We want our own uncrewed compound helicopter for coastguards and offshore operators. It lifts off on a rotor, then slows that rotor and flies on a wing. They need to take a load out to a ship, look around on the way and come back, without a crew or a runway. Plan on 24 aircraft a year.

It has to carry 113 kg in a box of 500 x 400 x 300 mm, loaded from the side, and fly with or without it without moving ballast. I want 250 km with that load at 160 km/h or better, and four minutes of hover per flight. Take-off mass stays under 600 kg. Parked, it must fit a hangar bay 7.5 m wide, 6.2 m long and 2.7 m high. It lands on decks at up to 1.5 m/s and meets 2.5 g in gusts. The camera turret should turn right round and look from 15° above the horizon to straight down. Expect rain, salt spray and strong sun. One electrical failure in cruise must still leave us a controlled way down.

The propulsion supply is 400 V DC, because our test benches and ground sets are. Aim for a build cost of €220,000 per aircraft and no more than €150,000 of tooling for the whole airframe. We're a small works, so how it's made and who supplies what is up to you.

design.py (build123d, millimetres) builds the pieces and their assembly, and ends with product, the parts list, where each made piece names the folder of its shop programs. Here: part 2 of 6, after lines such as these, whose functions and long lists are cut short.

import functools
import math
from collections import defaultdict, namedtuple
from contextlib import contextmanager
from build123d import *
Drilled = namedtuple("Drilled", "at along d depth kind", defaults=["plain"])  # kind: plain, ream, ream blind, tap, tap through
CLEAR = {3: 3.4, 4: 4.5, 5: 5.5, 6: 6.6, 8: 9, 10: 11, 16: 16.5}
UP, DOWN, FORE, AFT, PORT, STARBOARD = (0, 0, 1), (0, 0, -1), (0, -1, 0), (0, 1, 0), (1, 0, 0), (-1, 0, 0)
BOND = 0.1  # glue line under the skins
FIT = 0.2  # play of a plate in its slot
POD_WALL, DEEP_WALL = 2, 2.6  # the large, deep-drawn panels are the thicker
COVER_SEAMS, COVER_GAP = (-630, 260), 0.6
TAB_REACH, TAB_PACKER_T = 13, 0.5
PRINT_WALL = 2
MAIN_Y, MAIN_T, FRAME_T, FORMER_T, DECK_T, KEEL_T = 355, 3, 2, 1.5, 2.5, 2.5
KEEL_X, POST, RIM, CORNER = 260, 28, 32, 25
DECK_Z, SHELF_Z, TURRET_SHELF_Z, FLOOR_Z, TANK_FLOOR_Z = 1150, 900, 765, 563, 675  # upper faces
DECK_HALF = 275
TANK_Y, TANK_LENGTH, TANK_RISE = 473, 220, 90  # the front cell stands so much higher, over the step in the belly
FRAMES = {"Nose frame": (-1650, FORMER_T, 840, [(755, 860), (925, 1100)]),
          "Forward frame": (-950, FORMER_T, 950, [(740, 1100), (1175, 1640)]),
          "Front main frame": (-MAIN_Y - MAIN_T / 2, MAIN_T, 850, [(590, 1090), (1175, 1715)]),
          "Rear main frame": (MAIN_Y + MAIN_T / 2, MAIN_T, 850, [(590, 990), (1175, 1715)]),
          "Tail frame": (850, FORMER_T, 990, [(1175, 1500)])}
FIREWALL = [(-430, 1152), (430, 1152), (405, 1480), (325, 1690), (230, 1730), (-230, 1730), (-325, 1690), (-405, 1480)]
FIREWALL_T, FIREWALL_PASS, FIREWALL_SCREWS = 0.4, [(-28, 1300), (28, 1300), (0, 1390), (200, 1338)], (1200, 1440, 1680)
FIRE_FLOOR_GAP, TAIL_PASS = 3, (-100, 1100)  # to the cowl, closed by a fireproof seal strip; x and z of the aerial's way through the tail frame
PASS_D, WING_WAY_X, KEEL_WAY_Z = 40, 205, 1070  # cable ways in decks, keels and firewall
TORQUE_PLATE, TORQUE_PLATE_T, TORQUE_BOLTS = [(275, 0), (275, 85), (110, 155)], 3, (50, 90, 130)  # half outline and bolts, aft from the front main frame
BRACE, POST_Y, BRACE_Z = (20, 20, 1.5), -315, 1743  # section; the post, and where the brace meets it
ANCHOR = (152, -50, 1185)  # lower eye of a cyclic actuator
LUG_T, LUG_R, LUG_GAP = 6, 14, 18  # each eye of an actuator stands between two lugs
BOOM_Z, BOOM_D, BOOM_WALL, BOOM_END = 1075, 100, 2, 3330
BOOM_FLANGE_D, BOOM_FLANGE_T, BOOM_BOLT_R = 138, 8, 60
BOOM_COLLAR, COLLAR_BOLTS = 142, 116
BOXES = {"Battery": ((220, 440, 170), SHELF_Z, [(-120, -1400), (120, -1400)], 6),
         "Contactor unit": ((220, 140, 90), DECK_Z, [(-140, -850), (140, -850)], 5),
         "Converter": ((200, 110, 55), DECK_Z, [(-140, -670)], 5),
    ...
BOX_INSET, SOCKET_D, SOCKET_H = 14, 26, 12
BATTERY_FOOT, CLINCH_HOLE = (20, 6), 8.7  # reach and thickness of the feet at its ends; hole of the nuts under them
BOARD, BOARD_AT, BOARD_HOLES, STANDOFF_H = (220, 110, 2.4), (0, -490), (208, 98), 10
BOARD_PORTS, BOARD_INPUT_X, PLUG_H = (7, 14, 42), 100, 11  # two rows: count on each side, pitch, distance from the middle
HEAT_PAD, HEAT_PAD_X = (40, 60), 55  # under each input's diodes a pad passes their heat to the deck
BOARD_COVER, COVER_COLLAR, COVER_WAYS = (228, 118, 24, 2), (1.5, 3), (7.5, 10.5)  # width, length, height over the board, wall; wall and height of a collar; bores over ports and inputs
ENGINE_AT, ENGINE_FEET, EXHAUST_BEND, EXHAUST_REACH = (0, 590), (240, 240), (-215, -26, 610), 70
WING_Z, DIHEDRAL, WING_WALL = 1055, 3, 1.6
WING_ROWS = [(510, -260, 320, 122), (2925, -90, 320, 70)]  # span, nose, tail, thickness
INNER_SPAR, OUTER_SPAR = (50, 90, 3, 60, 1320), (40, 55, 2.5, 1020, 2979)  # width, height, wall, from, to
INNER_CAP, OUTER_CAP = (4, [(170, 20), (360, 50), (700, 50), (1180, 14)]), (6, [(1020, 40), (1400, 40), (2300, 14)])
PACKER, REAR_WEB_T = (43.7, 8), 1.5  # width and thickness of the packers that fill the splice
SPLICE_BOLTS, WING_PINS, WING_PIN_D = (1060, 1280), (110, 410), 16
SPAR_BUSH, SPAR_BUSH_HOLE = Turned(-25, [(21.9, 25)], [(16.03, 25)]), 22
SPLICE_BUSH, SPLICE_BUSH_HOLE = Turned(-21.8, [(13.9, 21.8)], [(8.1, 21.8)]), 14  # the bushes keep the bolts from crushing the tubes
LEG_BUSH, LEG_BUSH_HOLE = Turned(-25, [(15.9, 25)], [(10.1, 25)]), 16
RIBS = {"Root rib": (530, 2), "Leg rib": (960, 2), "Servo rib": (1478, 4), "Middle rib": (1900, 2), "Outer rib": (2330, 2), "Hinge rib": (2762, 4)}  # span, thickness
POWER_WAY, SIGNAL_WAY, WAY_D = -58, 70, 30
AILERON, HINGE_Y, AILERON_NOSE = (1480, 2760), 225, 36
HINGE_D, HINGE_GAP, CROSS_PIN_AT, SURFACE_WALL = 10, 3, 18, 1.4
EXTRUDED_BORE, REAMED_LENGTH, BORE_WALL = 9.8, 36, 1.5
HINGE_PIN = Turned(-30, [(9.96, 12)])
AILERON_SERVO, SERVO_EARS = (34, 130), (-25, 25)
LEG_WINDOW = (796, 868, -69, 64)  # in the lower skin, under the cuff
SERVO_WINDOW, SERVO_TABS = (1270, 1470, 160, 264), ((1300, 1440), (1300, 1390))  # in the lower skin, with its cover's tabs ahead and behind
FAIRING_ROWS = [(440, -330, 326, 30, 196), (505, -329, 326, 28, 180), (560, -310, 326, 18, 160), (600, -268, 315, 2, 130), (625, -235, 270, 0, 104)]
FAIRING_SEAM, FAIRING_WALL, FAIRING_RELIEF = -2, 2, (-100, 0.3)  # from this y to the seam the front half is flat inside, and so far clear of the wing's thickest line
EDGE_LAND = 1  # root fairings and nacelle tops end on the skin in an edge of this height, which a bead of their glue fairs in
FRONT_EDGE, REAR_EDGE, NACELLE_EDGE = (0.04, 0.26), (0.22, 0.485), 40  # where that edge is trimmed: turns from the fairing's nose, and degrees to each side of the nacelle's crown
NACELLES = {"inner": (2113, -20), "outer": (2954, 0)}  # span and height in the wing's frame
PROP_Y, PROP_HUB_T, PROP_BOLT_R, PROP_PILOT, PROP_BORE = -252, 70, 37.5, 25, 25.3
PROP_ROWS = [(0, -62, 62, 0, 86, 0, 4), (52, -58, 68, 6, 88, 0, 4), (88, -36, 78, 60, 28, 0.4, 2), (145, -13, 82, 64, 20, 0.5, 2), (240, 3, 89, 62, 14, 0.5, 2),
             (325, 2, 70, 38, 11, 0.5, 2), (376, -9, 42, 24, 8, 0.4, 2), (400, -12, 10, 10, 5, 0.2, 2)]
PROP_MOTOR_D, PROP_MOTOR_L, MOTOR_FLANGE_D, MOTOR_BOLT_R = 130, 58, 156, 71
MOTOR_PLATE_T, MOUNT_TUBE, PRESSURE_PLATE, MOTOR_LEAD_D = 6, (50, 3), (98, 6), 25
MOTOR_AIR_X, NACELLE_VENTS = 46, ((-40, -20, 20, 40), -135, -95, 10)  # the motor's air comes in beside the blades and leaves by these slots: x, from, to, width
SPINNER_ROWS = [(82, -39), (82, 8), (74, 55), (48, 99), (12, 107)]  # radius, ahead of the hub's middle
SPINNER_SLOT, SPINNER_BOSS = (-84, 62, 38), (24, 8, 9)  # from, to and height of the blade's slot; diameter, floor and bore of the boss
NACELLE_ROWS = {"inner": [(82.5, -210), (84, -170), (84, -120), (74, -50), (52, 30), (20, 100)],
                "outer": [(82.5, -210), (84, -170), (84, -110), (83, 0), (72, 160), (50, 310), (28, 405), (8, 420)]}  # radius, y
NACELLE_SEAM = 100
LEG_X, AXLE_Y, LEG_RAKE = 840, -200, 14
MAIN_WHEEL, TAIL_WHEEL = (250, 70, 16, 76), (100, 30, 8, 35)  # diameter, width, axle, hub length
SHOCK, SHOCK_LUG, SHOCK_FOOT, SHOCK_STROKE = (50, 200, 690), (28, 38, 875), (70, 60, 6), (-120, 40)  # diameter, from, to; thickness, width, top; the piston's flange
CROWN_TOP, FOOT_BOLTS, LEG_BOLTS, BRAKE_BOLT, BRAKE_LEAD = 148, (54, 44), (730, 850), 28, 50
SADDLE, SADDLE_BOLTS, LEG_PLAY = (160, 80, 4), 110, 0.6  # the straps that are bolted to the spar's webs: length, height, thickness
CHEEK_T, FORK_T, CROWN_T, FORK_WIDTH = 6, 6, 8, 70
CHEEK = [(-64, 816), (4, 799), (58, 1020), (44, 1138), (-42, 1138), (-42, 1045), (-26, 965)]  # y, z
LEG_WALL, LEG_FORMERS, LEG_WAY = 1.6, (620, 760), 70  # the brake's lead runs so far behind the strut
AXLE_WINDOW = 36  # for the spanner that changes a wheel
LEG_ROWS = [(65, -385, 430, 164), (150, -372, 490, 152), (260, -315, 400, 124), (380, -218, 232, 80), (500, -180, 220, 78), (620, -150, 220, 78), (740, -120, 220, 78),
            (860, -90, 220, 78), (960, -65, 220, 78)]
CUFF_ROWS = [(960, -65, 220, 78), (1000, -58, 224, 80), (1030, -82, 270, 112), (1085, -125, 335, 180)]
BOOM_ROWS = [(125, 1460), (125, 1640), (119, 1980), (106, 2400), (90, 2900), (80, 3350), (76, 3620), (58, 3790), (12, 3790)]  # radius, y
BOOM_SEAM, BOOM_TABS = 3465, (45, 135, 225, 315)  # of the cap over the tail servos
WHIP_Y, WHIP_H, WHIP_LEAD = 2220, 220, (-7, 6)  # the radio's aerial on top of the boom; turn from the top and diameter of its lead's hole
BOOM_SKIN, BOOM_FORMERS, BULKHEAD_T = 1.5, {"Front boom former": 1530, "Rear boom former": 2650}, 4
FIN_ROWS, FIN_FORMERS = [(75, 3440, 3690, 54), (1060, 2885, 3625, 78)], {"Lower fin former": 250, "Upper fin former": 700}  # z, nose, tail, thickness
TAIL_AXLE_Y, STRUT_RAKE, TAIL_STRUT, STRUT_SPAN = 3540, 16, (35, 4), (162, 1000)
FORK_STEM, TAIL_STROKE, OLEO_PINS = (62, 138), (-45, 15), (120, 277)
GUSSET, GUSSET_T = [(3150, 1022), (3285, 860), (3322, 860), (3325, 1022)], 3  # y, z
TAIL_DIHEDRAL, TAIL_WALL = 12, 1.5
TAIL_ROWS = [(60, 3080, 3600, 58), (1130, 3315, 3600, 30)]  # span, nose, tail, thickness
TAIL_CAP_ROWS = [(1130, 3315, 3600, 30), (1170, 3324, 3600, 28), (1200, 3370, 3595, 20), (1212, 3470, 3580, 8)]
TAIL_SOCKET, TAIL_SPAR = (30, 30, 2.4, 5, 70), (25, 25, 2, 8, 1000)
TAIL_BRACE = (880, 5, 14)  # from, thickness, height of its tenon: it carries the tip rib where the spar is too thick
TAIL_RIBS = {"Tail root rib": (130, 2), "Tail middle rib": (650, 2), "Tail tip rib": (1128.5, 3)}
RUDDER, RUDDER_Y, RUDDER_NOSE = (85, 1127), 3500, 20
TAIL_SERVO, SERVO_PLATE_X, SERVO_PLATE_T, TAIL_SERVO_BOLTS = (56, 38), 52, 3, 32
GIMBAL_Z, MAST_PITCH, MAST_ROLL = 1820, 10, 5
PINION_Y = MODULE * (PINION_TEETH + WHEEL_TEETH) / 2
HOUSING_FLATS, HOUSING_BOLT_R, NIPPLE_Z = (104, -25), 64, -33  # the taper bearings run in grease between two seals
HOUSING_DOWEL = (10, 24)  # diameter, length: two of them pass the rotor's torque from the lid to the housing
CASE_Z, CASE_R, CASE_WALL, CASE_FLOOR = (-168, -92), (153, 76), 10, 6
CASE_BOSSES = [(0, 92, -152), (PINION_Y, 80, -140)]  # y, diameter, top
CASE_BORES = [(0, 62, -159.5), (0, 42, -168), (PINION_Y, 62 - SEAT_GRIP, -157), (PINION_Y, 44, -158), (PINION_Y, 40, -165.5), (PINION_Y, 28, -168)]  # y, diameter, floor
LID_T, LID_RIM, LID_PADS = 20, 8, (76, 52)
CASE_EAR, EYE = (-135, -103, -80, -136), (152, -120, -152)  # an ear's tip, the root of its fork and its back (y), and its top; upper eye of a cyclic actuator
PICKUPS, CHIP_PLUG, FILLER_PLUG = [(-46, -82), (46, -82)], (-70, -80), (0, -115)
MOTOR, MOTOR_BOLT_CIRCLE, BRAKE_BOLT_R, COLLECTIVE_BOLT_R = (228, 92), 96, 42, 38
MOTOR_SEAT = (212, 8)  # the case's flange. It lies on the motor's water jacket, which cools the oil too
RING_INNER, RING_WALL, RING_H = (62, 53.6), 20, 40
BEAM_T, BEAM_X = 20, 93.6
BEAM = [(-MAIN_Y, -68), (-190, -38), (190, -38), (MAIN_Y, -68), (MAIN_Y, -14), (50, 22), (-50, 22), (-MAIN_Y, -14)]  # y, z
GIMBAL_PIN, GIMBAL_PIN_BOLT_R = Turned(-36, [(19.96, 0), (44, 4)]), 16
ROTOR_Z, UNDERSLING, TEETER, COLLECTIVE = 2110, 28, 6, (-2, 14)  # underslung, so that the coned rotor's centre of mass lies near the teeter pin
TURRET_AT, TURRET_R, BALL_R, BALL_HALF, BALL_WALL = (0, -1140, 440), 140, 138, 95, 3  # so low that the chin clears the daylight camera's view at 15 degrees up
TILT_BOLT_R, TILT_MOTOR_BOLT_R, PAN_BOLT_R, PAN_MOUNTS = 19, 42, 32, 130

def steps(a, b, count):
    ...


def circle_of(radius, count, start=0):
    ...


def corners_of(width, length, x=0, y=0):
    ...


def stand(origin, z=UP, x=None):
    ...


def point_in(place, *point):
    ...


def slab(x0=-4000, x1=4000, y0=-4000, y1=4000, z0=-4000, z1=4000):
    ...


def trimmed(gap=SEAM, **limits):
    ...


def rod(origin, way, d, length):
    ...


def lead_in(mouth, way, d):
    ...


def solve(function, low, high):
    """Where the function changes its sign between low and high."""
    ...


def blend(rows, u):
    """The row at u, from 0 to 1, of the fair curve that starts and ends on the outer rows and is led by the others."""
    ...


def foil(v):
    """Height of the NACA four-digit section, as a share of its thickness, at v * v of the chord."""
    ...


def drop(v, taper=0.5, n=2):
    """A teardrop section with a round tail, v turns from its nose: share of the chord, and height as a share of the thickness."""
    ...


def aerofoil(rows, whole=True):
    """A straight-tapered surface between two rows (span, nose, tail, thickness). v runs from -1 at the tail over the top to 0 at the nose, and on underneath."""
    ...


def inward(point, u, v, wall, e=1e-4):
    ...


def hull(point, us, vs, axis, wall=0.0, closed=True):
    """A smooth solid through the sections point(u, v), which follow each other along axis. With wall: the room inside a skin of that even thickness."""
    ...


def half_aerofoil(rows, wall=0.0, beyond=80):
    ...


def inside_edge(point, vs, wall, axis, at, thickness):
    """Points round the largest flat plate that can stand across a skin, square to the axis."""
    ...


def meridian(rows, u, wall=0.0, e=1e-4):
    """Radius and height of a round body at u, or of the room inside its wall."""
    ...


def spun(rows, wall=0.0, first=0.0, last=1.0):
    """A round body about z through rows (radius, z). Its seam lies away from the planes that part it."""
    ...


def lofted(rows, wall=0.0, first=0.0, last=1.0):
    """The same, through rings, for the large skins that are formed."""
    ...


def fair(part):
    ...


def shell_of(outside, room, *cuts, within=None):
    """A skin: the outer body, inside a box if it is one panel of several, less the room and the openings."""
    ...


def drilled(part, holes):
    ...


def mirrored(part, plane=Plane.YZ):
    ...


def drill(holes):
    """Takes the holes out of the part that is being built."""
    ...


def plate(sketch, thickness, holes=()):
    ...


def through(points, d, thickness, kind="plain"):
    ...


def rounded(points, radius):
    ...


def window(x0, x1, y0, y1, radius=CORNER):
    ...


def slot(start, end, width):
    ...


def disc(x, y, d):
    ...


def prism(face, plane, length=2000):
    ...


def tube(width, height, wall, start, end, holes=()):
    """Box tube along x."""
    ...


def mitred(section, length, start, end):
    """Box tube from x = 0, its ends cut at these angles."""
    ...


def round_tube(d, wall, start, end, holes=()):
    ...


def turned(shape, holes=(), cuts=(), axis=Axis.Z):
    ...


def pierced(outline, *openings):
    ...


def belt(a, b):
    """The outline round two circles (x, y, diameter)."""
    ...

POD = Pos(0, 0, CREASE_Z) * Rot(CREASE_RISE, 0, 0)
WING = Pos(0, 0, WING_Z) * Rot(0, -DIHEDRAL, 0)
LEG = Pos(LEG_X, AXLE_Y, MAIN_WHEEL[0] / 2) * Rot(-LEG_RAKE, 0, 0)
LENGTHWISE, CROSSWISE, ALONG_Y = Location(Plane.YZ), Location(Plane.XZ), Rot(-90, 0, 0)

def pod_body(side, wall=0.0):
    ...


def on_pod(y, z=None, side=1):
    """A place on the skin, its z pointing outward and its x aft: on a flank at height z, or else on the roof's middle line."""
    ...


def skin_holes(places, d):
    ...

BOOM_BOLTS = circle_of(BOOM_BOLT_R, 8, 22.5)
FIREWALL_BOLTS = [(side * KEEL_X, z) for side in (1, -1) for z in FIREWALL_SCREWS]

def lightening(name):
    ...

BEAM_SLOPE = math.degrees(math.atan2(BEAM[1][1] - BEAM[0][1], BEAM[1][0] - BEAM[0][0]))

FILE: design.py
TORQUE_SCREWS = [(side * BEAM_X, y) for side in (1, -1) for y in TORQUE_BOLTS]
POST_TOP = GIMBAL_Z + BEAM[0][1] + (POST_Y + MAIN_Y) * math.tan(math.radians(BEAM_SLOPE)) - TORQUE_PLATE_T / math.cos(math.radians(BEAM_SLOPE))
POST_CUT, BRACE_CUT = (POST_TOP - DECK_Z, 0, -BEAM_SLOPE), ((BRACE_Z - DECK_Z) * math.sqrt(2), 45, -45)  # length and mitres


def make_torque_plate():
    holes = [*(disc(*p, CLEAR[8]) for p in TORQUE_SCREWS), disc(0, 78, 70), *(disc(side * 180, 55, 45) for side in (1, -1))]
    return plate(pierced(rounded(TORQUE_PLATE + [(-x, y) for x, y in TORQUE_PLATE[::-1]], 5), *holes), TORQUE_PLATE_T)


def make_mast_post():
    return mitred(BRACE, *POST_CUT)


def make_mast_brace():
    return mitred(BRACE, *BRACE_CUT)


def feet_of(name, x=0, y=0):
    width, length, _ = BOXES[name][0]
    return corners_of(width - 2 * BOX_INSET, length + (BATTERY_FOOT[0] if name == "Battery" else -2 * BOX_INSET), x, y)


def floor_of(name):
    """The radiator stands on the fire floor."""
    return BOXES[name][1] + FIREWALL_T * (name == "Radiator")


def box_feet(name):
    return [foot for place in BOXES[name][2] for foot in feet_of(name, *place)]


def bay(front, rear):
    return FRAMES[front][0] + FRAMES[front][1] / 2, FRAMES[rear][0] - FRAMES[rear][1] / 2


BETWEEN_KEELS = KEEL_X - KEEL_T / 2
# name: upper face, half width, from and to, cable ways, other holes
DECKS = {"Battery shelf": (SHELF_Z, DECK_HALF, bay("Nose frame", "Forward frame"), [], [(x, -1055, 130) for x in (-160, 0, 160)]),
         "Turret shelf": (TURRET_SHELF_Z, BETWEEN_KEELS, (TURRET_AT[1] - 100, TURRET_AT[1] + 100), [TURRET_AT[:2]], [(x, y, CLEAR[6]) for x, y in corners_of(PAN_MOUNTS, PAN_MOUNTS, *TURRET_AT[:2])]),
         "Avionics deck": (DECK_Z, DECK_HALF, bay("Forward frame", "Front main frame"), [(0, -620)], [(x, y, CLEAR[3]) for x, y in corners_of(*BOARD_HOLES, *BOARD_AT)] + [(*BOARD_AT, 40), (0, -685, 50), (0, -850, 70)]),
         "Middle deck": (DECK_Z, DECK_HALF, bay("Front main frame", "Rear main frame"), [*((side * WING_WAY_X, y) for side in (1, -1) for y in (POWER_WAY, SIGNAL_WAY)), (0, 110)], []),
         "Engine deck": (DECK_Z, DECK_HALF, bay("Rear main frame", "Tail frame"), [(-190, 447), (-190, 597)], [(*ENGINE_AT, 160), (190, ENGINE_AT[1], 100), *((x, y, CLEAR[8]) for x, y in corners_of(*ENGINE_FEET, *ENGINE_AT))]),
         "Cargo floor": (FLOOR_Z, BETWEEN_KEELS, bay("Front main frame", "Rear main frame"), [], [(x, y, 25) for x in (-220, 220) for y in (-280, 0, 280)]),  # lashing holes
         "Tank floor": (TANK_FLOOR_Z, BETWEEN_KEELS, (MAIN_Y + MAIN_T, TANK_Y + TANK_LENGTH / 2), [], [])}


def deck(name):
    z, half, (y0, y1), ways, holes = DECKS[name]
    with BuildSketch() as sheet:
        add(window(-half, half, y0, y1, 4))
        for x, y, d in holes + lightening(name) + [(x, y, PASS_D) for x, y in ways]:
            add(disc(x, y, d), mode=Mode.SUBTRACT)
        for box, ((width, length, _), floor, places, screw) in BOXES.items():
            for x, y in places:
                if floor == z and y0 < y < y1:
                    with Locations(feet_of(box, x, y)):
                        Circle((CLINCH_HOLE if box == "Battery" else CLEAR[screw]) / 2, mode=Mode.SUBTRACT)
                    if min(width, length) >= 100 and box != "Mission computer":
                        add(window(x - width / 2 + 28, x + width / 2 - 28, y - length / 2 + 28, y + length / 2 - 28, 15), mode=Mode.SUBTRACT)
    return plate(sheet.sketch, DECK_T)


def make_battery_shelf():
    return deck("Battery shelf")


def make_turret_shelf():
    return deck("Turret shelf")


def make_avionics_deck():
    return deck("Avionics deck")


def make_middle_deck():
    return deck("Middle deck")


def make_engine_deck():
    return deck("Engine deck")


def make_cargo_floor():
    return deck("Cargo floor")


def make_tank_floor():
    return deck("Tank floor")


def make_firewall():
    with BuildSketch() as sheet:
        add(rounded(FIREWALL, 15))
        with Locations(FIREWALL_PASS):
            Circle(PASS_D / 2, mode=Mode.SUBTRACT)
        with Locations(FIREWALL_BOLTS):
            Circle(CLEAR[4] / 2, mode=Mode.SUBTRACT)
    return plate(sheet.sketch, FIREWALL_T)


def make_fire_floor():
    """It shuts the engine bay off from the fuel cell, out to the cowl on both sides."""
    _, _, (y0, y1), ways, _ = DECKS["Engine deck"]
    over_crease = lambda y: DECK_Z - point_in(POD, 0, y, 0).Z
    side = [(round(on_pod(y + 6, over_crease(y)).position.X - DEEP_WALL - FIRE_FLOOR_GAP), y) for y in steps(y0 + FIREWALL_T, y1 - FIT, 5)]
    holes = [*(disc(*p, PASS_D + 5) for p in ways), *(disc(*p, CLEAR[8]) for p in corners_of(*ENGINE_FEET, *ENGINE_AT)), *(disc(*p, CLEAR[6]) for p in box_feet("Radiator"))]
    return plate(pierced(rounded(side + [(-x, y) for x, y in side[::-1]], 3), *holes), FIREWALL_T)


LUG_HOLES = through([ANCHOR[1:]], 8.03, LUG_T, "ream")


def make_actuator_lug():
    with BuildSketch() as lug:
        add(rounded([(ANCHOR[1] - 30, DECK_Z), (30, DECK_Z), (30, DECK_Z + 8), (ANCHOR[1] + 8, ANCHOR[2] + 8), (ANCHOR[1] - 10, ANCHOR[2] + 4)], 0))
        add(disc(*ANCHOR[1:], 2 * LUG_R))
    return plate(lug.sketch, LUG_T, LUG_HOLES)


def make_power_board():
    with BuildPart() as board:
        with BuildSketch():
            Rectangle(*BOARD[:2])
            with GridLocations(*BOARD_HOLES, 2, 2):
                Circle(1.6, mode=Mode.SUBTRACT)
        extrude(amount=BOARD[2])
    return board.part


def make_thermal_pad():
    with BuildPart() as pad:
        with BuildSketch():
            Rectangle(*HEAT_PAD)
        extrude(amount=STANDOFF_H)
    return pad.part


def port_at(row, k):
    """Row 1 faces aft and row -1 forward; k counts from the middle, from 1 to port and from -1 to starboard."""
    return math.copysign(abs(k) - 0.5, k) * BOARD_PORTS[1], row * BOARD_PORTS[2]


def make_board_cover():
    """It keeps rain and spray off the board; each lead is sealed on its collar by a shrink boot."""
    width, length, height, wall = BOARD_COVER
    ways = [(*port_at(row, side * (k + 1)), COVER_WAYS[0]) for row in (1, -1) for side in (1, -1) for k in range(BOARD_PORTS[0])] + [(side * BOARD_INPUT_X, 0, COVER_WAYS[1]) for side in (1, -1)]
    foot = FIT - BOARD[2] - STANDOFF_H
    with BuildPart() as cover:
        add(prism(window(-width / 2, width / 2, -length / 2, length / 2, 4), Plane.XY.offset(foot), height - foot))
        add(prism(window(wall - width / 2, width / 2 - wall, wall - length / 2, length / 2 - wall, 2), Plane.XY.offset(foot), height - foot - wall), mode=Mode.SUBTRACT)
        add([rod((*p, 0), UP, 8, height) for p in corners_of(*BOARD_HOLES)] + [rod((x, y, height), UP, d + 2 * COVER_COLLAR[0], COVER_COLLAR[1]) for x, y, d in ways])
        add([rod((x, y, -1), UP, d, 2 * height) for x, y, d in ways + [(*p, CLEAR[3]) for p in corners_of(*BOARD_HOLES)]], mode=Mode.SUBTRACT)
    return cover.part


# Wing

MOTOR_Y = PROP_Y + PROP_HUB_T / 2 + PROP_MOTOR_L  # the motor plate's front face
SPAR_BUSH_HOLES = [Drilled((s, -INNER_SPAR[0] / 2, 0), AFT, SPAR_BUSH_HOLE, INNER_SPAR[0] + 1) for s in WING_PINS]
SPLICE_HOLES = [Drilled((s, -INNER_SPAR[0] / 2, 0), AFT, 8.1, INNER_SPAR[0] + 1) for s in SPLICE_BOLTS]
OUTER_SPAR_HOLES = [Drilled((s, -OUTER_SPAR[0] / 2, 0), AFT, SPLICE_BUSH_HOLE, OUTER_SPAR[0] + 1) for s in SPLICE_BOLTS]
SADDLE_AT = round(LEG_X / math.cos(math.radians(DIHEDRAL)))
SADDLE_SCREWS = [SADDLE_AT + side * SADDLE_BOLTS / 2 for side in (1, -1)]
LEG_BUSH_HOLES = [Drilled((s, -INNER_SPAR[0] / 2, 0), AFT, LEG_BUSH_HOLE, INNER_SPAR[0] + 1) for s in SADDLE_SCREWS]
SKIN_OPENINGS = [window(AILERON[0], AILERON[1], HINGE_Y - 0.3 * AILERON_NOSE, WING_ROWS[0][2] + 30, 6),
                 slot((NACELLES["inner"][0], -250), (NACELLES["inner"][0], -120), MOUNT_TUBE[0] + 6)]
LOWER_SKIN_OPENINGS = [*SKIN_OPENINGS, window(*LEG_WINDOW, 10), window(*SERVO_WINDOW, 10)]


@functools.cache
def wing_body(wall=0.0):
    return hull(aerofoil(WING_ROWS), (-0.05, 1), steps(-1, 1, 40), PORT, wall, closed=False)


def wing_skin(openings):
    limits = trimmed(x0=WING_ROWS[0][0], x1=WING_ROWS[1][0], y1=WING_ROWS[0][2], z0=0)
    return shell_of(half_aerofoil(WING_ROWS), half_aerofoil(WING_ROWS, WING_WALL), *(prism(o, Plane.XY.offset(-100)) for o in openings), within=limits)


def make_port_upper_skin():
    return wing_skin(SKIN_OPENINGS)


def make_port_lower_skin():
    return fair(mirrored(wing_skin(LOWER_SKIN_OPENINGS), Plane.XY))


def make_starboard_upper_skin():
    return fair(mirrored(make_port_upper_skin()))


def make_starboard_lower_skin():
    return fair(mirrored(make_port_lower_skin()))


def under_wing(x, y):
    """A place on the lower skin, its z pointing outward and its x aft."""
    point, u = aerofoil(WING_ROWS), (x - WING_ROWS[0][0]) / (WING_ROWS[1][0] - WING_ROWS[0][0])
    v = solve(lambda v: point(u, v).Y - y, 0, 1)
    return stand(point(u, v), point(u, v) - inward(point, u, v, 1), point(u, v + 1e-4) - point(u, v - 1e-4))


SERVO_COVER_SCREWS = [under_wing(x, y - way * TAB_REACH) * Rot(0, 0, 90 - 90 * way) for y, way, tabs in zip(SERVO_WINDOW[2:], (-1, 1), SERVO_TABS) for x in tabs]


@functools.cache
def make_port_servo_cover():
    x0, x1, y0, y1 = SERVO_WINDOW
    outline = prism(window(x0 + COVER_GAP, x1 - COVER_GAP, y0 + COVER_GAP, y1 - COVER_GAP, 10), Plane.XY)
    return drilled(mirrored(shell_of(half_aerofoil(WING_ROWS), half_aerofoil(WING_ROWS, WING_WALL), within=outline), Plane.XY), skin_holes(SERVO_COVER_SCREWS, CLEAR[5]))


def make_starboard_servo_cover():
    return fair(mirrored(make_port_servo_cover()))


def make_inner_spar():
    return tube(*INNER_SPAR, SPAR_BUSH_HOLES + LEG_BUSH_HOLES + SPLICE_HOLES)


def make_outer_spar():
    return tube(*OUTER_SPAR, OUTER_SPAR_HOLES)


def spar_cap(thickness, stations):
    edge = [(span, width / 2) for span, width in stations]
    return plate(pierced(rounded(edge + [(x, -y) for x, y in edge[::-1]], 3)), thickness)


def make_inner_cap():
    return spar_cap(*INNER_CAP)


def make_outer_cap():
    return spar_cap(*OUTER_CAP)


def make_splice_packer():
    start, end, half = OUTER_SPAR[3], INNER_SPAR[4], PACKER[0] / 2
    return plate(pierced(window(start, end, -half, half, 8), slot((start + 60, 0), (end - 60, 0), 26)), PACKER[1])


REAR_WEB_Y = HINGE_Y - AILERON_NOSE / 2 - 8  # its front face


def make_rear_web():
    """It closes the wing ahead of the aileron, and carries the skins' rear edges."""
    point, (root, *_), (tip, *_) = aerofoil(WING_ROWS), *WING_ROWS
    def top(x):
        inside = lambda v: inward(point, (x - root) / (tip - root), v, WING_WALL + BOND)
        return x, inside(solve(lambda v: inside(v).Y - REAR_WEB_Y - BOND - REAR_WEB_T, -1, -0.3)).Z
    edge = [top(x) for x in steps(AILERON[0] + BOND, AILERON[1] - BOND, 8)]
    lower = [(x, -z) for x, z in edge[::-1]]
    outline = Face(Wire([Edge.make_spline(lower[::-1]), Edge.make_line(lower[0], edge[-1]), Edge.make_spline(edge[::-1]), Edge.make_line(edge[0], lower[-1])]))
    return plate(pierced(outline, disc(AILERON[0], 0, 10)), REAR_WEB_T)  # the notch clears the servo's screw


def make_spar_bush():
    return turned(SPAR_BUSH)


def make_splice_bush():
    return turned(SPLICE_BUSH)


def rib_outline(rows, wall, span, thickness, end):
    """The outline inside a skin, from its nose back to y = end."""
    point, u = aerofoil(rows), (span - rows[0][0]) / (rows[1][0] - rows[0][0])
    last = solve(lambda v: inward(point, u, v, wall + BOND).Y - end, 0, 1)
    edge = [(p.Y, p.Z) for p in inside_edge(point, steps(-last, last, 32), wall + BOND, PORT, span, thickness)]
    return Face(Wire([Edge.make_spline(edge, parameters=steps(0, 1, 32)), Edge.make_line(edge[-1], edge[0])]))


def spar_hole(spar, y=0):
    return window(y - (spar[0] + FIT) / 2, y + (spar[0] + FIT) / 2, -(spar[1] + FIT) / 2, (spar[1] + FIT) / 2, 0)


CAP_NOTCHES = {"Leg rib": 32}  # it slides on from the cap's narrow end
RIB_HOLES = {"Hinge rib": through([(HINGE_Y, 0)], HINGE_D + 2, RIBS["Hinge rib"][1], "ream"),
             "Servo rib": through([(HINGE_Y + y, 0) for y in SERVO_EARS], 4, RIBS["Servo rib"][1], "tap through")}


def rib(name):
    span, thickness = RIBS[name]
    end = REAR_WEB_Y if AILERON[0] < span < AILERON[1] else HINGE_Y + 45
    spar, (cap, stations) = (INNER_SPAR, INNER_CAP) if span < INNER_SPAR[4] else (OUTER_SPAR, OUTER_CAP)
    openings = [spar_hole(spar), disc(POWER_WAY, 0, WAY_D), disc(SIGNAL_WAY, 0, WAY_D), slot((115, 0), (160, 0), WAY_D)]
    if span < stations[-1][0]:
        openings.append(spar_hole((CAP_NOTCHES.get(name, spar[0]), spar[1] + 2 * (cap + BOND))))
    if span < AILERON[0]:
        openings.append(disc(2 * POWER_WAY - 10, 0, 2 * WAY_D))
    if name == "Servo rib":
        openings.append(disc(HINGE_Y, 0, HINGE_D + 3))
    return plate(pierced(rib_outline(WING_ROWS, WING_WALL, span, thickness, end), *openings), thickness, RIB_HOLES.get(name, ()))


def make_root_rib():
    return rib("Root rib")


def make_leg_rib():
    return rib("Leg rib")


def make_servo_rib():
    return rib("Servo rib")


def make_middle_rib():
    return rib("Middle rib")


def make_outer_rib():
    return rib("Outer rib")


def make_hinge_rib():
    return rib("Hinge rib")


def surface_section(nose, chord):
    """Section of an extruded control surface about its hinge: a round nose with a bore in a web, and two cells."""
    room_end = (chord - 1) * (1 - SURFACE_WALL / (nose / 2 - 1))  # so that the flanks have an even wall
    outline, room = belt((0, 0, nose), (chord - 1, 0, 2)), belt((0, 0, nose - 2 * SURFACE_WALL), (room_end, 0, 2))
    with BuildSketch() as cells:
        add(room)
        Circle(HINGE_D / 2 + BORE_WALL, mode=Mode.SUBTRACT)
        with Locations((HINGE_D / 2 + 1, 0)):
            Rectangle(SURFACE_WALL, nose, mode=Mode.SUBTRACT)
    return pierced(outline, cells.sketch, disc(0, 0, EXTRUDED_BORE))


def surface_holes(span, nose):
    ends = ((span[0] + HINGE_GAP, 1), (span[1] - HINGE_GAP, -1))
    return [hole for x, way in ends for hole in (Drilled((x, 0, 0), (way, 0, 0), HINGE_D, REAMED_LENGTH, "ream"), Drilled((x + way * CROSS_PIN_AT, 0, nose / 2), DOWN, 4, nose + 1))]


def control_surface(span, nose, chord):
    with BuildPart() as surface:
        extrude(Plane.YZ.offset(span[0] + HINGE_GAP) * surface_section(nose, chord), amount=span[1] - span[0] - 2 * HINGE_GAP, dir=PORT)
        drill(surface_holes(span, nose))
    return surface.part


AILERON_SHAPE = (AILERON, AILERON_NOSE, WING_ROWS[0][2] - HINGE_Y)
HINGE_PIN_HOLES = [Drilled((HINGE_D / 2, 0, -CROSS_PIN_AT), STARBOARD, 4, HINGE_D + 1)]


def make_aileron():
    return control_surface(*AILERON_SHAPE)


def make_hinge_pin():
    return turned(HINGE_PIN, HINGE_PIN_HOLES)


def wing_height(x, y):
    """Of the upper skin over the chord."""
    u = (x - WING_ROWS[0][0]) / (WING_ROWS[1][0] - WING_ROWS[0][0])
    _, nose, tail, thickness = (a + (b - a) * u for a, b in zip(*WING_ROWS))
    return thickness * foil(math.sqrt(min(max((y - nose) / (tail - nose), 0), 1)))


def feather_edge(point, vs, side, outward, seat=wing_height):
    """What is trimmed off a fairing that runs out on the wing's upper (side 1) or lower skin: all that is thinner than EDGE_LAND."""
    stands = lambda p: side * p.Z - seat(p.X, p.Y) - EDGE_LAND
    rim = [Vector(p.X, p.Y) for p in (point(solve(lambda u: stands(point(u, v)), 0.4, 1), v) for v in vs)]
    beyond = Wire.make_polygon([rim[-1], rim[-1] + Vector(outward), rim[0] + Vector(outward), rim[0]], close=False)
    return Solid.extrude(Face(Wire([Edge.make_spline(rim, parameters=steps(0, 1, len(rim) - 1)), *beyond.edges()])), (0, 0, side * WING_ROWS[0][3]))


def fairing_surface(u, v):
    x, nose, tail, rise, thickness = blend(FAIRING_ROWS, u)
    share, height = drop(v)
    return Vector(x, nose + (tail - nose) * share, rise * (1 - share) - thickness * height)


def fairing_edges(first, last, seat=wing_height):
    return [feather_edge(fairing_surface, steps(-side * first, -side * last, 16), side, (80, 0), seat) for side in (1, -1)]


@functools.cache
def root_fairing():
    around = steps(0.1, 1.1, 32)
    return shell_of(hull(fairing_surface, steps(0, 1, 8), around, PORT), hull(fairing_surface, steps(-0.03, 1.03, 8), around, PORT, FAIRING_WALL), wing_body(-BOND / 2), WING.inverse() * POD * pod_body(1, -BOND))


@functools.cache
def make_port_front_fairing():
    start, clear = FAIRING_RELIEF
    relief = Solid.make_loft([(Plane.YZ.offset(x) * window(start, 10, -t / 2 - clear, t / 2 + clear, 0)).outer_wire() for x, _, _, t in WING_ROWS], ruled=True)  # it slides over the thickest line
    return shell_of(root_fairing(), relief, *fairing_edges(*FRONT_EDGE, lambda x, y: wing_height(x, min(y, start)) + clear), within=slab(y1=FAIRING_SEAM))


@functools.cache
def make_port_rear_fairing():
    return shell_of(root_fairing(), slab(y1=FAIRING_SEAM), *fairing_edges(*REAR_EDGE))


def make_starboard_front_fairing():
    return fair(mirrored(make_port_front_fairing()))


def make_starboard_rear_fairing():
    return fair(mirrored(make_port_rear_fairing()))


# Propeller units

MOUNT_SPAN = (MOTOR_Y + MOTOR_PLATE_T, -OUTER_SPAR[0] / 2)
MOUNT_HOLES = [Drilled((MOUNT_TUBE[0] / 2, 0, POWER_WAY - 2), STARBOARD, MOTOR_LEAD_D, MOUNT_TUBE[0] + 1)]  # for the motors' cables
MOTOR_BOLTS, PROP_BOLTS = circle_of(MOTOR_BOLT_R, 6, 30), circle_of(PROP_BOLT_R, 6)
MOTOR_PLATE_HOLES = through(MOTOR_BOLTS, 5, MOTOR_PLATE_T, "tap through")
PRESSURE_PLATE_HOLES = through([(0, 0)], 6, PRESSURE_PLATE[1], "tap through")
PROP_HOLES = through(PROP_BOLTS, 8.2, PROP_HUB_T) + through([(0, 0)], PROP_BORE, PROP_HUB_T)


def make_mount_tube():
    return round_tube(*MOUNT_TUBE, *MOUNT_SPAN, MOUNT_HOLES)


def make_motor_plate():
    return plate(pierced(disc(0, 0, MOTOR_FLANGE_D), slot((0, 0), (0, -NACELLES["inner"][1]), MOTOR_LEAD_D), *(slot((x, -14), (x, 14), WAY_D) for x in (-MOTOR_AIR_X, MOTOR_AIR_X))), MOTOR_PLATE_T, MOTOR_PLATE_HOLES)


def make_pressure_plate():
    return plate(pierced(disc(0, 0, PRESSURE_PLATE[0]), *(disc(*p, CLEAR[8]) for p in PROP_BOLTS)), PRESSURE_PLATE[1], PRESSURE_PLATE_HOLES)


def propeller_surface(u, v):
    """Both blades of the propeller that turns clockwise, seen from ahead (+z)."""
    rows = [(-r, -lead, -trail, -rise, t, -taper, n) for r, trail, lead, rise, t, taper, n in PROP_ROWS[:0:-1]] + PROP_ROWS
    r, trail, lead, rise, thickness, taper, n = blend(rows, u)
    share, height = drop(v, taper, n)
    return Vector(r, (lead - trail) * share - lead, rise * (0.5 - share) + thickness * height)


def propeller_body():
    return hull(propeller_surface, steps(0, 1, 42), steps(0.125, 1.125, 24), PORT)


@functools.cache
def make_right_propeller():
    with BuildPart() as propeller:
        add(propeller_body())
        add(slab(z0=-PROP_HUB_T / 2, z1=PROP_HUB_T / 2), mode=Mode.INTERSECT)
        drill(PROP_HOLES)
    return propeller.part


def make_left_propeller():
    return mirrored(make_right_propeller(), Plane.XZ)


SPINNER_SEAT = PROP_HUB_T / 2 + PRESSURE_PLATE[1]


@functools.cache
def make_right_spinner():
    y0, y1, height = SPINNER_SLOT
    with BuildPart() as spinner:
        add(spun(SPINNER_ROWS))
        add(spun(SPINNER_ROWS, PRINT_WALL, -0.02, 0.96), mode=Mode.SUBTRACT)
        add(rod((0, 0, SPINNER_SEAT), UP, SPINNER_BOSS[0], SPINNER_ROWS[-1][1] - 1.5 - SPINNER_SEAT))
        add(rod((0, 0, SPINNER_SEAT + SPINNER_BOSS[1]), UP, SPINNER_BOSS[2] + 2, 200), mode=Mode.SUBTRACT)
        add(rod((0, 0, 0), UP, SPINNER_BOSS[2], 200), mode=Mode.SUBTRACT)
        for turn in (0, 180):
            add(prism(window(y0, y1, -100, height, 22), Plane.YZ.offset(25)).rotate(Axis.Z, turn), mode=Mode.SUBTRACT)
    return fair(spinner.part)


def make_left_spinner():
    return fair(mirrored(make_right_spinner(), Plane.XZ))

@functools.cache
def nacelle(name):
    span, height = NACELLES[name]
    at, rows = Pos(span, 0, height) * ALONG_Y, NACELLE_ROWS[name]
    across, front, rear, width = NACELLE_VENTS
    outlets = [prism(slot((span + x, front), (span + x, rear), width), Plane.XY.offset(-200)) for x in across]
    return shell_of(at * lofted(rows), at * lofted(rows, PRINT_WALL, -0.02, 0.95), wing_body(-BOND / 2), outlets)


@functools.cache
def make_port_nacelle_top():
    span, height = NACELLES["inner"]
    def point(u, turn):
        r, y = blend(NACELLE_ROWS["inner"], u)
        return Vector(span + r * math.sin(math.radians(turn)), y, height + r * math.cos(math.radians(turn)))
    return shell_of(nacelle("inner"), slab(z1=0), feather_edge(point, steps(-NACELLE_EDGE, NACELLE_EDGE, 16), 1, (0, 120)))


def make_port_nacelle_belly():
    return shell_of(nacelle("inner"), slab(z0=0))


def make_starboard_nacelle_top():
    return fair(mirrored(make_port_nacelle_top()))


def make_starboard_nacelle_belly():
    return fair(mirrored(make_port_nacelle_belly()))


def make_left_tip_pod_half():
    return shell_of(nacelle("outer"), slab(z1=0), slab(y0=NACELLE_SEAM))


def make_right_tip_pod_half():
    return fair(mirrored(make_left_tip_pod_half()))


def make_tip_pod_cone():
    return shell_of(nacelle("outer"), slab(y1=NACELLE_SEAM))


# Legs

LEG_OPENING = disc(AXLE_Y, MAIN_WHEEL[0] / 2, AXLE_WINDOW)
CHEEK_X, SADDLE_Y = (SHOCK_LUG[0] + LEG_PLAY + CHEEK_T) / 2, (INNER_SPAR[0] + 2 * FIT + SADDLE[2]) / 2
CHEEK_HOLES = through([tuple(point_in(LEG, 0, 0, z))[1:] for z in LEG_BOLTS], 10.1, CHEEK_T)
SADDLE_HOLES = through([(s, 0) for s in SADDLE_SCREWS], 10.1, SADDLE[2])
CROWN_HOLES = through(corners_of(*FOOT_BOLTS), 6, CROWN_T, "tap through")


def faired(rows):
    def point(u, v):
        z, nose, chord, thickness = blend(rows, u)
        share, height = drop(v)
        return Vector(thickness * height, nose + chord * share, z)
    return point


def leg_body(rows, wall=0.0, first=0.0, last=1.0):
    return hull(faired(rows), steps(first, last, 3 * len(rows)), steps(-0.25, 0.75, 28), UP, wall)


def make_left_leg_shell():
    return shell_of(leg_body(LEG_ROWS), leg_body(LEG_ROWS, LEG_WALL, -0.02, 1.02), prism(LEG_OPENING, Plane.YZ), within=trimmed(x0=0, z1=LEG_ROWS[-1][0]))


def make_right_leg_shell():
    return fair(mirrored(make_left_leg_shell()))


def make_port_leg_cuff():
    return shell_of(leg_body(CUFF_ROWS), leg_body(CUFF_ROWS, LEG_WALL, -0.03, 1.03), Pos(-LEG_X, 0, 0) * WING * wing_body(-BOND / 2))


def make_starboard_leg_cuff():
    return fair(mirrored(make_port_leg_cuff()))


def make_leg_former():
    z, rake = LEG_FORMERS[0], math.radians(LEG_RAKE)
    edge = inside_edge(faired(LEG_ROWS), steps(0, 1, 28)[:-1], LEG_WALL + BOND, UP, z, FRAME_T)
    y, half = AXLE_Y + (z - MAIN_WHEEL[0] / 2) * math.tan(rake), (SHOCK[0] / math.cos(rake) + FRAME_T * math.tan(rake) - SHOCK[0]) / 2
    outline = Face(Wire([Edge.make_spline(edge[::-1], periodic=True, parameters=steps(0, 1, 28))]))
    return plate(pierced(outline, slot((0, y - half), (0, y + half), SHOCK[0] + FIT), disc(0, y + LEG_WAY, WAY_D)), FRAME_T)


def make_saddle_strap():
    length, height, thickness = SADDLE
    return plate(pierced(window(SADDLE_AT - length / 2, SADDLE_AT + length / 2, -height / 2, height / 2, 25)), thickness, SADDLE_HOLES)


def make_leg_bush():
    return turned(LEG_BUSH)


def make_leg_cheek():
    """The spar's lower cap stands on the floor of its slot."""
    slope, half = math.radians(DIHEDRAL), SADDLE_Y + (SADDLE[2] + FIT) / 2
    floor = WING_Z + (LEG_X - CHEEK_X - CHEEK_T / 2) * math.tan(slope) - (INNER_SPAR[1] / 2 + BOND + INNER_CAP[0]) / math.cos(slope)
    return plate(pierced(rounded(CHEEK, 5), window(-half, half, round(floor - 0.1, 1), 1200, 0)), CHEEK_T, CHEEK_HOLES)


def make_fork_crown():
    half = MAIN_WHEEL[3] / 2 + FORK_T
    return plate(pierced(window(-half, half, -FORK_WIDTH / 2 - 4, FORK_WIDTH / 2 + 4, 3), disc(0, 0, 20)), CROWN_T, CROWN_HOLES)


def make_fork_plate():
    top, half = CROWN_TOP - CROWN_T, FORK_WIDTH / 2
    with BuildSketch() as fork:
        add(belt((0, 0, 44), (0, top, 2 * half)))
        add(window(-2 * half, 2 * half, top, 2 * top, 0), mode=Mode.SUBTRACT)
        Circle(CLEAR[MAIN_WHEEL[2]] / 2, mode=Mode.SUBTRACT)
        add(disc(0, BRAKE_BOLT, CLEAR[6]), mode=Mode.SUBTRACT)
        add(slot((0, BRAKE_LEAD), (0, top - 35), 24), mode=Mode.SUBTRACT)
    return plate(fork.sketch, FORK_T)


# Boom and tail

BOOM_START, COLLAR_Y = MAIN_Y + MAIN_T, FRAMES["Tail frame"][0] + FRAMES["Tail frame"][1] / 2
BOOM_FLANGE_HOLES = through(BOOM_BOLTS, 6, BOOM_FLANGE_T, "tap through")
BOOM_COLLAR_HOLES = through(corners_of(COLLAR_BOLTS, COLLAR_BOLTS), 6, BOOM_FLANGE_T, "tap through")
TAIL_SPAR_Y = BOOM_END + BULKHEAD_T + TAIL_SOCKET[0] / 2
TAIL_LEAD_Z, TAIL_WAY_D = -30, 25
FIN = Rot(0, -90, 0)  # stands the fin's span upright, with its skin to starboard


def boom_radius(y, wall=0.0):
    return meridian(BOOM_ROWS, solve(lambda u: meridian(BOOM_ROWS, u, wall)[1] - y, 0, 0.9), wall)[0]


def boom_body(wall=0.0, first=0.0):
    def point(u, v):
        r, y = blend(BOOM_ROWS, u)
        return Vector(r * math.cos(2 * math.pi * v), y, BOOM_Z - r * math.sin(2 * math.pi * v))
    return hull(point, steps(first, 1, 32), steps(0, 1, 24), AFT, wall)


def under_boom(y, x, wall=0.0):
    return BOOM_Z - math.sqrt(boom_radius(y, wall) ** 2 - x ** 2)


ROOT_Z = BOOM_Z + TAIL_SOCKET[4] * math.sin(math.radians(TAIL_DIHEDRAL))
STRUT_NOTCH = [(y, round(under_boom(y, TAIL_STRUT[0] / 2 + GUSSET_T + 1, BOOM_SKIN), 1)) for y in (GUSSET[0][0] + 5, BOOM_END + 1)]
BOOM_OPENINGS = [window(TAIL_SPAR_Y - 20, TAIL_SPAR_Y + 20, ROOT_Z - 19, ROOT_Z + 20, 6), rounded([*STRUT_NOTCH, *((y, z - 20) for y, z in STRUT_NOTCH[::-1])], 6)]


@functools.cache
def boom_shell():
    return shell_of(boom_body(), boom_body(BOOM_SKIN, -0.02), *(prism(o, Plane.YZ.offset(-200)) for o in BOOM_OPENINGS), within=trimmed(x1=0, y1=BOOM_SEAM))


def make_starboard_boom_shell():
    return drilled(boom_shell(), WHIP_HOLES)


def make_port_boom_shell():
    return fair(mirrored(boom_shell()))


def on_boom(y, turn):
    """A place on the boom's skin, turned from its top; its z points outward and its x forward."""
    r, slope = boom_radius(y), (boom_radius(y + 1) - boom_radius(y - 1)) / 2
    return Pos(0, y, BOOM_Z) * Rot(0, turn, 0) * stand((0, 0, r), (0, -slope, 1), (0, -1, -slope))


BOOM_CAP_SCREWS = [on_boom(BOOM_SEAM + TAB_REACH, turn) for turn in BOOM_TABS]
WHIP_HOLES = skin_holes([on_boom(WHIP_Y, WHIP_LEAD[0])], WHIP_LEAD[1])


def make_boom_cap():
    """It draws off aft, past the servos' shafts."""
    way = prism(slot((BOOM_SEAM - 20, ROOT_Z + 2), (RUDDER_Y, ROOT_Z + 2), 18), Plane.YZ.offset(-200))
    return drilled(shell_of(boom_body(), boom_body(BOOM_SKIN, -0.02), way, within=trimmed(COVER_GAP, y0=BOOM_SEAM)), skin_holes(BOOM_CAP_SCREWS, CLEAR[5]))


def fin_root_cut():
    """What is trimmed off a fin skin: its root, so that it follows the boom and lets the cap pass, and its trailing edge."""
    point = aerofoil(FIN_ROWS)
    edge = [(round(under_boom(min(p.Y, BOOM_SEAM), max(p.Z, 0)) - 1.2, 1), round(p.Y)) for p in (inward(point, 0.93, -v, TAIL_WALL) for v in (0.02, 0.1, 0.2, 0.3, 0.42, 0.55, 0.7, 0.85, 0.98))]
    front, rear = FIN_ROWS[1][1] - 15, FIN_ROWS[0][2] + 30
    tail = [(x, round(point((x - FIN_ROWS[0][0]) / (FIN_ROWS[1][0] - FIN_ROWS[0][0]), 1).Y) - 5) for x in (edge[-1][0], FIN_ROWS[0][0] - 15)]
    return rounded([(edge[0][0], front), *edge, *tail, (tail[1][0], rear), (BOOM_Z, rear), (BOOM_Z, front)], 0)


@functools.cache
def make_starboard_fin_skin():
    limits = trimmed(x0=FIN_ROWS[0][0], x1=FIN_ROWS[1][0], z0=0)
    return shell_of(half_aerofoil(FIN_ROWS), half_aerofoil(FIN_ROWS, TAIL_WALL), prism(fin_root_cut(), Plane.XY.offset(-100)), within=limits)


def make_port_fin_skin():
    return fair(mirrored(make_starboard_fin_skin(), Plane.XY))


def make_boom_tube():
    return round_tube(BOOM_D, BOOM_WALL, BOOM_START, BOOM_END)


def make_boom_flange():
    return plate(pierced(disc(0, 0, BOOM_FLANGE_D), disc(0, 0, BOOM_D + FIT)), BOOM_FLANGE_T, BOOM_FLANGE_HOLES)


def make_boom_collar():
    return plate(pierced(window(-BOOM_COLLAR / 2, BOOM_COLLAR / 2, -BOOM_COLLAR / 2, BOOM_COLLAR / 2, 13), disc(0, 0, BOOM_D + FIT)), BOOM_FLANGE_T, BOOM_COLLAR_HOLES)


def boom_former(name):
    r = round(boom_radius(BOOM_FORMERS[name] + FRAME_T / 2, BOOM_SKIN + BOND), 2)
    holes = [disc(x, y, round(0.55 * (r - BOOM_D / 2))) for x, y in circle_of(round(r + BOOM_D / 2) / 2, 8)]
    return plate(pierced(disc(0, 0, 2 * r), disc(0, 0, BOOM_D + FIT), *holes), FRAME_T)


def make_front_boom_former():
    return boom_former("Front boom former")


def make_rear_boom_former():
    return boom_former("Rear boom former")


def make_tail_bulkhead():
    return plate(pierced(disc(0, 0, 2 * round(boom_radius(BOOM_END + BULKHEAD_T, BOOM_SKIN + BOND), 2)), disc(0, TAIL_LEAD_Z, TAIL_WAY_D)), BULKHEAD_T)


def make_tail_socket():
    return tube(*TAIL_SOCKET)


def make_tail_spar():
    return tube(*TAIL_SPAR)


TAIL_BRACE_Y = TAIL_SPAR_Y + TAIL_SPAR[0] / 2 - TAIL_SPAR[2] - BOND - TAIL_BRACE[1] / 2


def make_tail_brace():
    (start, thickness, tenon), (span, rib_t) = TAIL_BRACE, TAIL_RIBS["Tail tip rib"]
    half = TAIL_SPAR[1] / 2 - TAIL_SPAR[2] - BOND
    edge = [(start, half), (span - rib_t / 2, half), (span - rib_t / 2, tenon / 2), (span + rib_t / 2, tenon / 2)]
    return plate(pierced(rounded(edge + [(x, -z) for x, z in edge[::-1]], 0)), thickness)


TAIL_SERVO_SCREWS = corners_of(TAIL_SERVO_BOLTS, TAIL_SERVO_BOLTS, RUDDER_Y)


def make_servo_plate():
    half = TAIL_SERVO[0] / 2
    openings = [window(BOOM_END, TAIL_SPAR_Y + (TAIL_SOCKET[0] + FIT) / 2, -(TAIL_SOCKET[1] + FIT) / 2, (TAIL_SOCKET[1] + FIT) / 2, 0),
                slot((RUDDER_Y, 0), (RUDDER_Y + 60, 0), HINGE_D + 3), slot((TAIL_SPAR_Y + 45, 0), (RUDDER_Y - 50, 0), 26), *(disc(*p, CLEAR[4]) for p in TAIL_SERVO_SCREWS)]
    return plate(pierced(window(BOOM_END + BULKHEAD_T, RUDDER_Y + half, -half, half, 4), *openings), SERVO_PLATE_T)


STEM_HOLES, STRUT_HOLES = ([Drilled((0, TAIL_STRUT[0] / 2, z), FORE, 4, TAIL_STRUT[0] + 1)] for z in OLEO_PINS)


def make_tail_strut():
    return round_tube(*TAIL_STRUT, *STRUT_SPAN, STRUT_HOLES)


def make_fork_stem():
    return round_tube(*TAIL_STRUT, *FORK_STEM, STEM_HOLES)


def make_strut_gusset():
    return plate(rounded(GUSSET, 3), GUSSET_T)


def make_strut_saddle():
    half = TAIL_STRUT[0] / 2 + GUSSET_T
    return plate(pierced(window(-half, half, GUSSET[0][0], GUSSET[-1][0], 3)), GUSSET_T)


def make_tail_fork():
    return plate(pierced(slot((0, 0), (0, 2 * FORK_STEM[0]), 24), disc(0, 0, TAIL_WHEEL[2] + 2 * FIT)), GUSSET_T)


def fin_former(name):
    z = FIN_FORMERS[name]
    y, tail = TAIL_AXLE_Y - (z - TAIL_WHEEL[0] / 2) * math.tan(math.radians(STRUT_RAKE)), aerofoil(FIN_ROWS)((z - FIN_ROWS[0][0]) / (FIN_ROWS[1][0] - FIN_ROWS[0][0]), 0.93).Y
    return plate(pierced(rib_outline(FIN_ROWS, TAIL_WALL, z, FRAME_T, tail), slot((y - 1.1, 0), (y + 1.1, 0), TAIL_STRUT[0] + FIT), disc(y - 60, 0, 25), disc(y + 55, 0, 20)), FRAME_T)


def make_lower_fin_former():
    return fin_former("Lower fin former")


def make_upper_fin_former():
    return fin_former("Upper fin former")


def tail_root_cut():
    """What is trimmed off a tailplane skin, so that it follows the boom."""
    point = aerofoil(TAIL_ROWS)
    edge = [(round(math.sqrt(boom_radius(p.Y) ** 2 - max(p.Z, 0) ** 2) + 0.8, 1), round(p.Y)) for p in (inward(point, 0.02, -v, TAIL_WALL) for v in (0.02, 0.16, 0.3, 0.45, 0.6, 0.75, 0.92))]
    return rounded([(edge[0][0], edge[0][1] - 30), *edge, (0, edge[-1][1]), (0, edge[0][1] - 30)], 0)


def make_left_tail_skin():
    limits = trimmed(x0=TAIL_ROWS[0][0], x1=TAIL_ROWS[1][0], y1=RUDDER_Y - 0.4 * RUDDER_NOSE, z0=0)
    return shell_of(half_aerofoil(TAIL_ROWS), half_aerofoil(TAIL_ROWS, TAIL_WALL), prism(tail_root_cut(), Plane.XY.offset(-100)), within=limits)


def make_right_tail_skin():
    return fair(mirrored(make_left_tail_skin()))


RIB_HOLES["Tail tip rib"] = through([(RUDDER_Y, 0)], HINGE_D + 2, TAIL_RIBS["Tail tip rib"][1], "ream")


def tail_rib(name):
    span, thickness = TAIL_RIBS[name]
    openings = [spar_hole(TAIL_SPAR, TAIL_SPAR_Y), slot((TAIL_SPAR_Y + 40, 0), (RUDDER_Y - 60, 0), 14)] if span < TAIL_SPAR[4] else []
    with BuildSketch() as outline:
        add(rib_outline(TAIL_ROWS, TAIL_WALL, span, thickness, RUDDER_Y - (RUDDER_NOSE if openings else 0)))
        if not openings:
            add(disc(RUDDER_Y, 0, RUDDER_NOSE - 2))
            add(spar_hole(TAIL_BRACE[1:], TAIL_BRACE_Y), mode=Mode.SUBTRACT)
    return plate(pierced(outline.sketch, *openings), thickness, RIB_HOLES.get(name, ()))


def make_tail_root_rib():
    return tail_rib("Tail root rib")


def make_tail_middle_rib():
    return tail_rib("Tail middle rib")


def make_tail_tip_rib():
    return tail_rib("Tail tip rib")


RUDDER_SHAPE = (RUDDER, RUDDER_NOSE, TAIL_ROWS[0][2] - RUDDER_Y)


def make_ruddervator():
    return control_surface(*RUDDER_SHAPE)


def make_tail_tip():
    def point(u, v):
        span, nose, tail, thickness = blend(TAIL_CAP_ROWS, u)
        return Vector(span, nose + (tail - nose) * v * v, thickness * foil(abs(v)) * (1 if v < 0 else -1))
    span, nose, _, _ = TAIL_CAP_ROWS[0]
    pockets = [prism(belt((nose + 50, 0, 20), (RUDDER_Y - 22, 0, 16)), Plane.YZ.offset(span - 5), 48), rod((span - 5, RUDDER_Y, 0), PORT, HINGE_D + 3, 15)]
    return shell_of(hull(point, steps(0, 1, 8), steps(-0.99, 0.99, 24), PORT, closed=False), *pockets)


# Mast

CASE_TOP, FLOOR_TOP, LID_TOP = CASE_Z[1], CASE_Z[0] + CASE_FLOOR, CASE_Z[1] + LID_T
TEETER_Z = ROTOR_Z + UNDERSLING - GIMBAL_Z
RING_OUTER = [half + RING_WALL for half in RING_INNER]
PIN_SCREWS = circle_of(GIMBAL_PIN_BOLT_R, 4, 45)


def case_outline(inset=0):
    return belt((0, 0, 2 * (CASE_R[0] - inset)), (0, PINION_Y, 2 * (CASE_R[1] - inset)))


def round_the_case(count):
    rim = case_outline(CASE_WALL / 2).outer_wire()
    start = solve(lambda t: rim.position_at(t).X, 0.1, 0.5)
    return [(round(p.X, 1), round(p.Y, 1)) for p in (rim.position_at((start + (k + 0.5) / count) % 1) for k in range(count))]


LID_BOLTS, LID_DOWELS = round_the_case(12), [(0, CASE_WALL / 2 - CASE_R[0]), (0, PINION_Y + CASE_R[1] - CASE_WALL / 2)]
HOUSING_BOLTS, COLLECTIVE_BOLTS = circle_of(HOUSING_BOLT_R, 8, 22.5), circle_of(COLLECTIVE_BOLT_R, 4, 45)
HOUSING_DOWELS = circle_of(HOUSING_BOLT_R, 2)
MOTOR_BOLTS_AT, MOTOR_DOWELS_AT = circle_of(MOTOR_BOLT_CIRCLE, 6)[:4], circle_of(MOTOR_BOLT_CIRCLE, 3, 30)[:2]  # outside the oil, where the flange stands clear of the case
MOTOR_SCREWS, MOTOR_DOWELS = ([(x, PINION_Y + y) for x, y in points] for points in (MOTOR_BOLTS_AT, MOTOR_DOWELS_AT))
EAR_FACE = EYE[0] + LUG_GAP / 2 + LUG_T
BRAKE_SCREWS = [(x, PINION_Y + y) for x, y in circle_of(BRAKE_BOLT_R, 3, 90)]
CASE_HOLES = ([Drilled((*p, CASE_TOP), DOWN, 5, 14, "tap") for p in LID_BOLTS] + [Drilled((*p, CASE_TOP), DOWN, 5, 9, "ream blind") for p in LID_DOWELS]
              + [Drilled((*p, CASE_Z[0]), UP, CLEAR[8], MOTOR_SEAT[1] + 1) for p in MOTOR_SCREWS] + [Drilled((*p, CASE_Z[0]), UP, 8, MOTOR_SEAT[1] + 1, "ream") for p in MOTOR_DOWELS]
              + [Drilled((*p, CASE_Z[0]), UP, 6, 10, "tap") for p in COLLECTIVE_BOLTS]
              + [Drilled((*CHIP_PLUG, CASE_Z[0]), UP, 12, CASE_FLOOR + 1, "tap through")]
              + [Drilled((side * EAR_FACE, *EYE[1:]), (-side, 0, 0), 8.03, LUG_GAP + 2 * LUG_T + 1, "ream") for side in (1, -1)])
LID_HOLES = ([Drilled((*p, CASE_TOP), UP, CLEAR[5], LID_RIM + 1) for p in LID_BOLTS] + [Drilled((*p, CASE_TOP), UP, 5, LID_RIM + 1, "ream") for p in LID_DOWELS]
             + [Drilled((*p, CASE_TOP), UP, 12, LID_RIM + 1, "tap through") for p in (*PICKUPS, FILLER_PLUG)]
             + [Drilled((*p, LID_TOP), DOWN, 6, 15, "tap") for p in HOUSING_BOLTS] + [Drilled((*p, LID_TOP), DOWN, 5, 13, "tap") for p in BRAKE_SCREWS]
             + [Drilled((*p, LID_TOP), DOWN, HOUSING_DOWEL[0], HOUSING_DOWEL[1] / 2 + 1, "ream blind") for p in HOUSING_DOWELS])


CASE_SEATS = [(*CASE_BORES[k][:2], mouth, CASE_BORES[k][2]) for k, mouth in ((0, CASE_BOSSES[0][2]), (2, CASE_BOSSES[1][2]), (4, CASE_BORES[3][2]))]  # y, diameter, mouth, floor


def blended(*faces):
    """One outline round the faces, with room for a 20 mm cutter where they meet."""
    with BuildSketch() as outline:
        add(faces)
        corners = [v for v in outline.vertices() if not any(v.distance_to(corner) < 0.01 for face in faces for corner in face.vertices())]
        fillet(corners, 11)
    return outline.sketch.face()


def case_ears(motor_seat=False):
    """The case's outline with the two forks that the cyclic actuators push on, and with the motor's flange."""
    tip, root, back, _ = CASE_EAR
    outer, inner = EYE[0] + LUG_GAP / 2, EYE[0] - LUG_GAP / 2
    fork = [(EAR_FACE, back), (EAR_FACE, tip), (outer, tip), (outer, root), (inner, root), (inner, tip), (inner - LUG_T, tip), (inner - LUG_T, root)]
    ears = rounded(fork + [(-x, y) for x, y in fork[::-1]], 0)
    ears = ears.fillet_2d(5.5, [corner for corner in ears.vertices() if abs(corner.Y - root) < 0.01])
    return blended(case_outline(), ears, *[disc(0, PINION_Y, MOTOR_SEAT[0])] * motor_seat)


def make_gear_case():
    with BuildPart() as case:
        add(prism(case_outline(), Plane.XY.offset(CASE_Z[0]), CASE_TOP - CASE_Z[0]))
        add(prism(case_ears(), Plane.XY.offset(CASE_Z[0]), CASE_EAR[3] - CASE_Z[0]))
        add(prism(case_ears(motor_seat=True), Plane.XY.offset(CASE_Z[0]), MOTOR_SEAT[1]))
        add(prism(case_outline(CASE_WALL), Plane.XY.offset(FLOOR_TOP)), mode=Mode.SUBTRACT)
        for y, d, top in CASE_BOSSES:
            add(rod((0, y, CASE_Z[0]), UP, d, top - CASE_Z[0]))
        for y, d, floor in CASE_BORES:
            add(rod((0, y, floor), UP, d, 50), mode=Mode.SUBTRACT)
        for y, d, mouth, _ in CASE_SEATS:
            add(lead_in((0, y, mouth), DOWN, d), mode=Mode.SUBTRACT)
        drill(CASE_HOLES)
    return case.part


def lid_pad():
    return belt((0, 0, 2 * LID_PADS[0]), (0, PINION_Y, 2 * LID_PADS[1]))
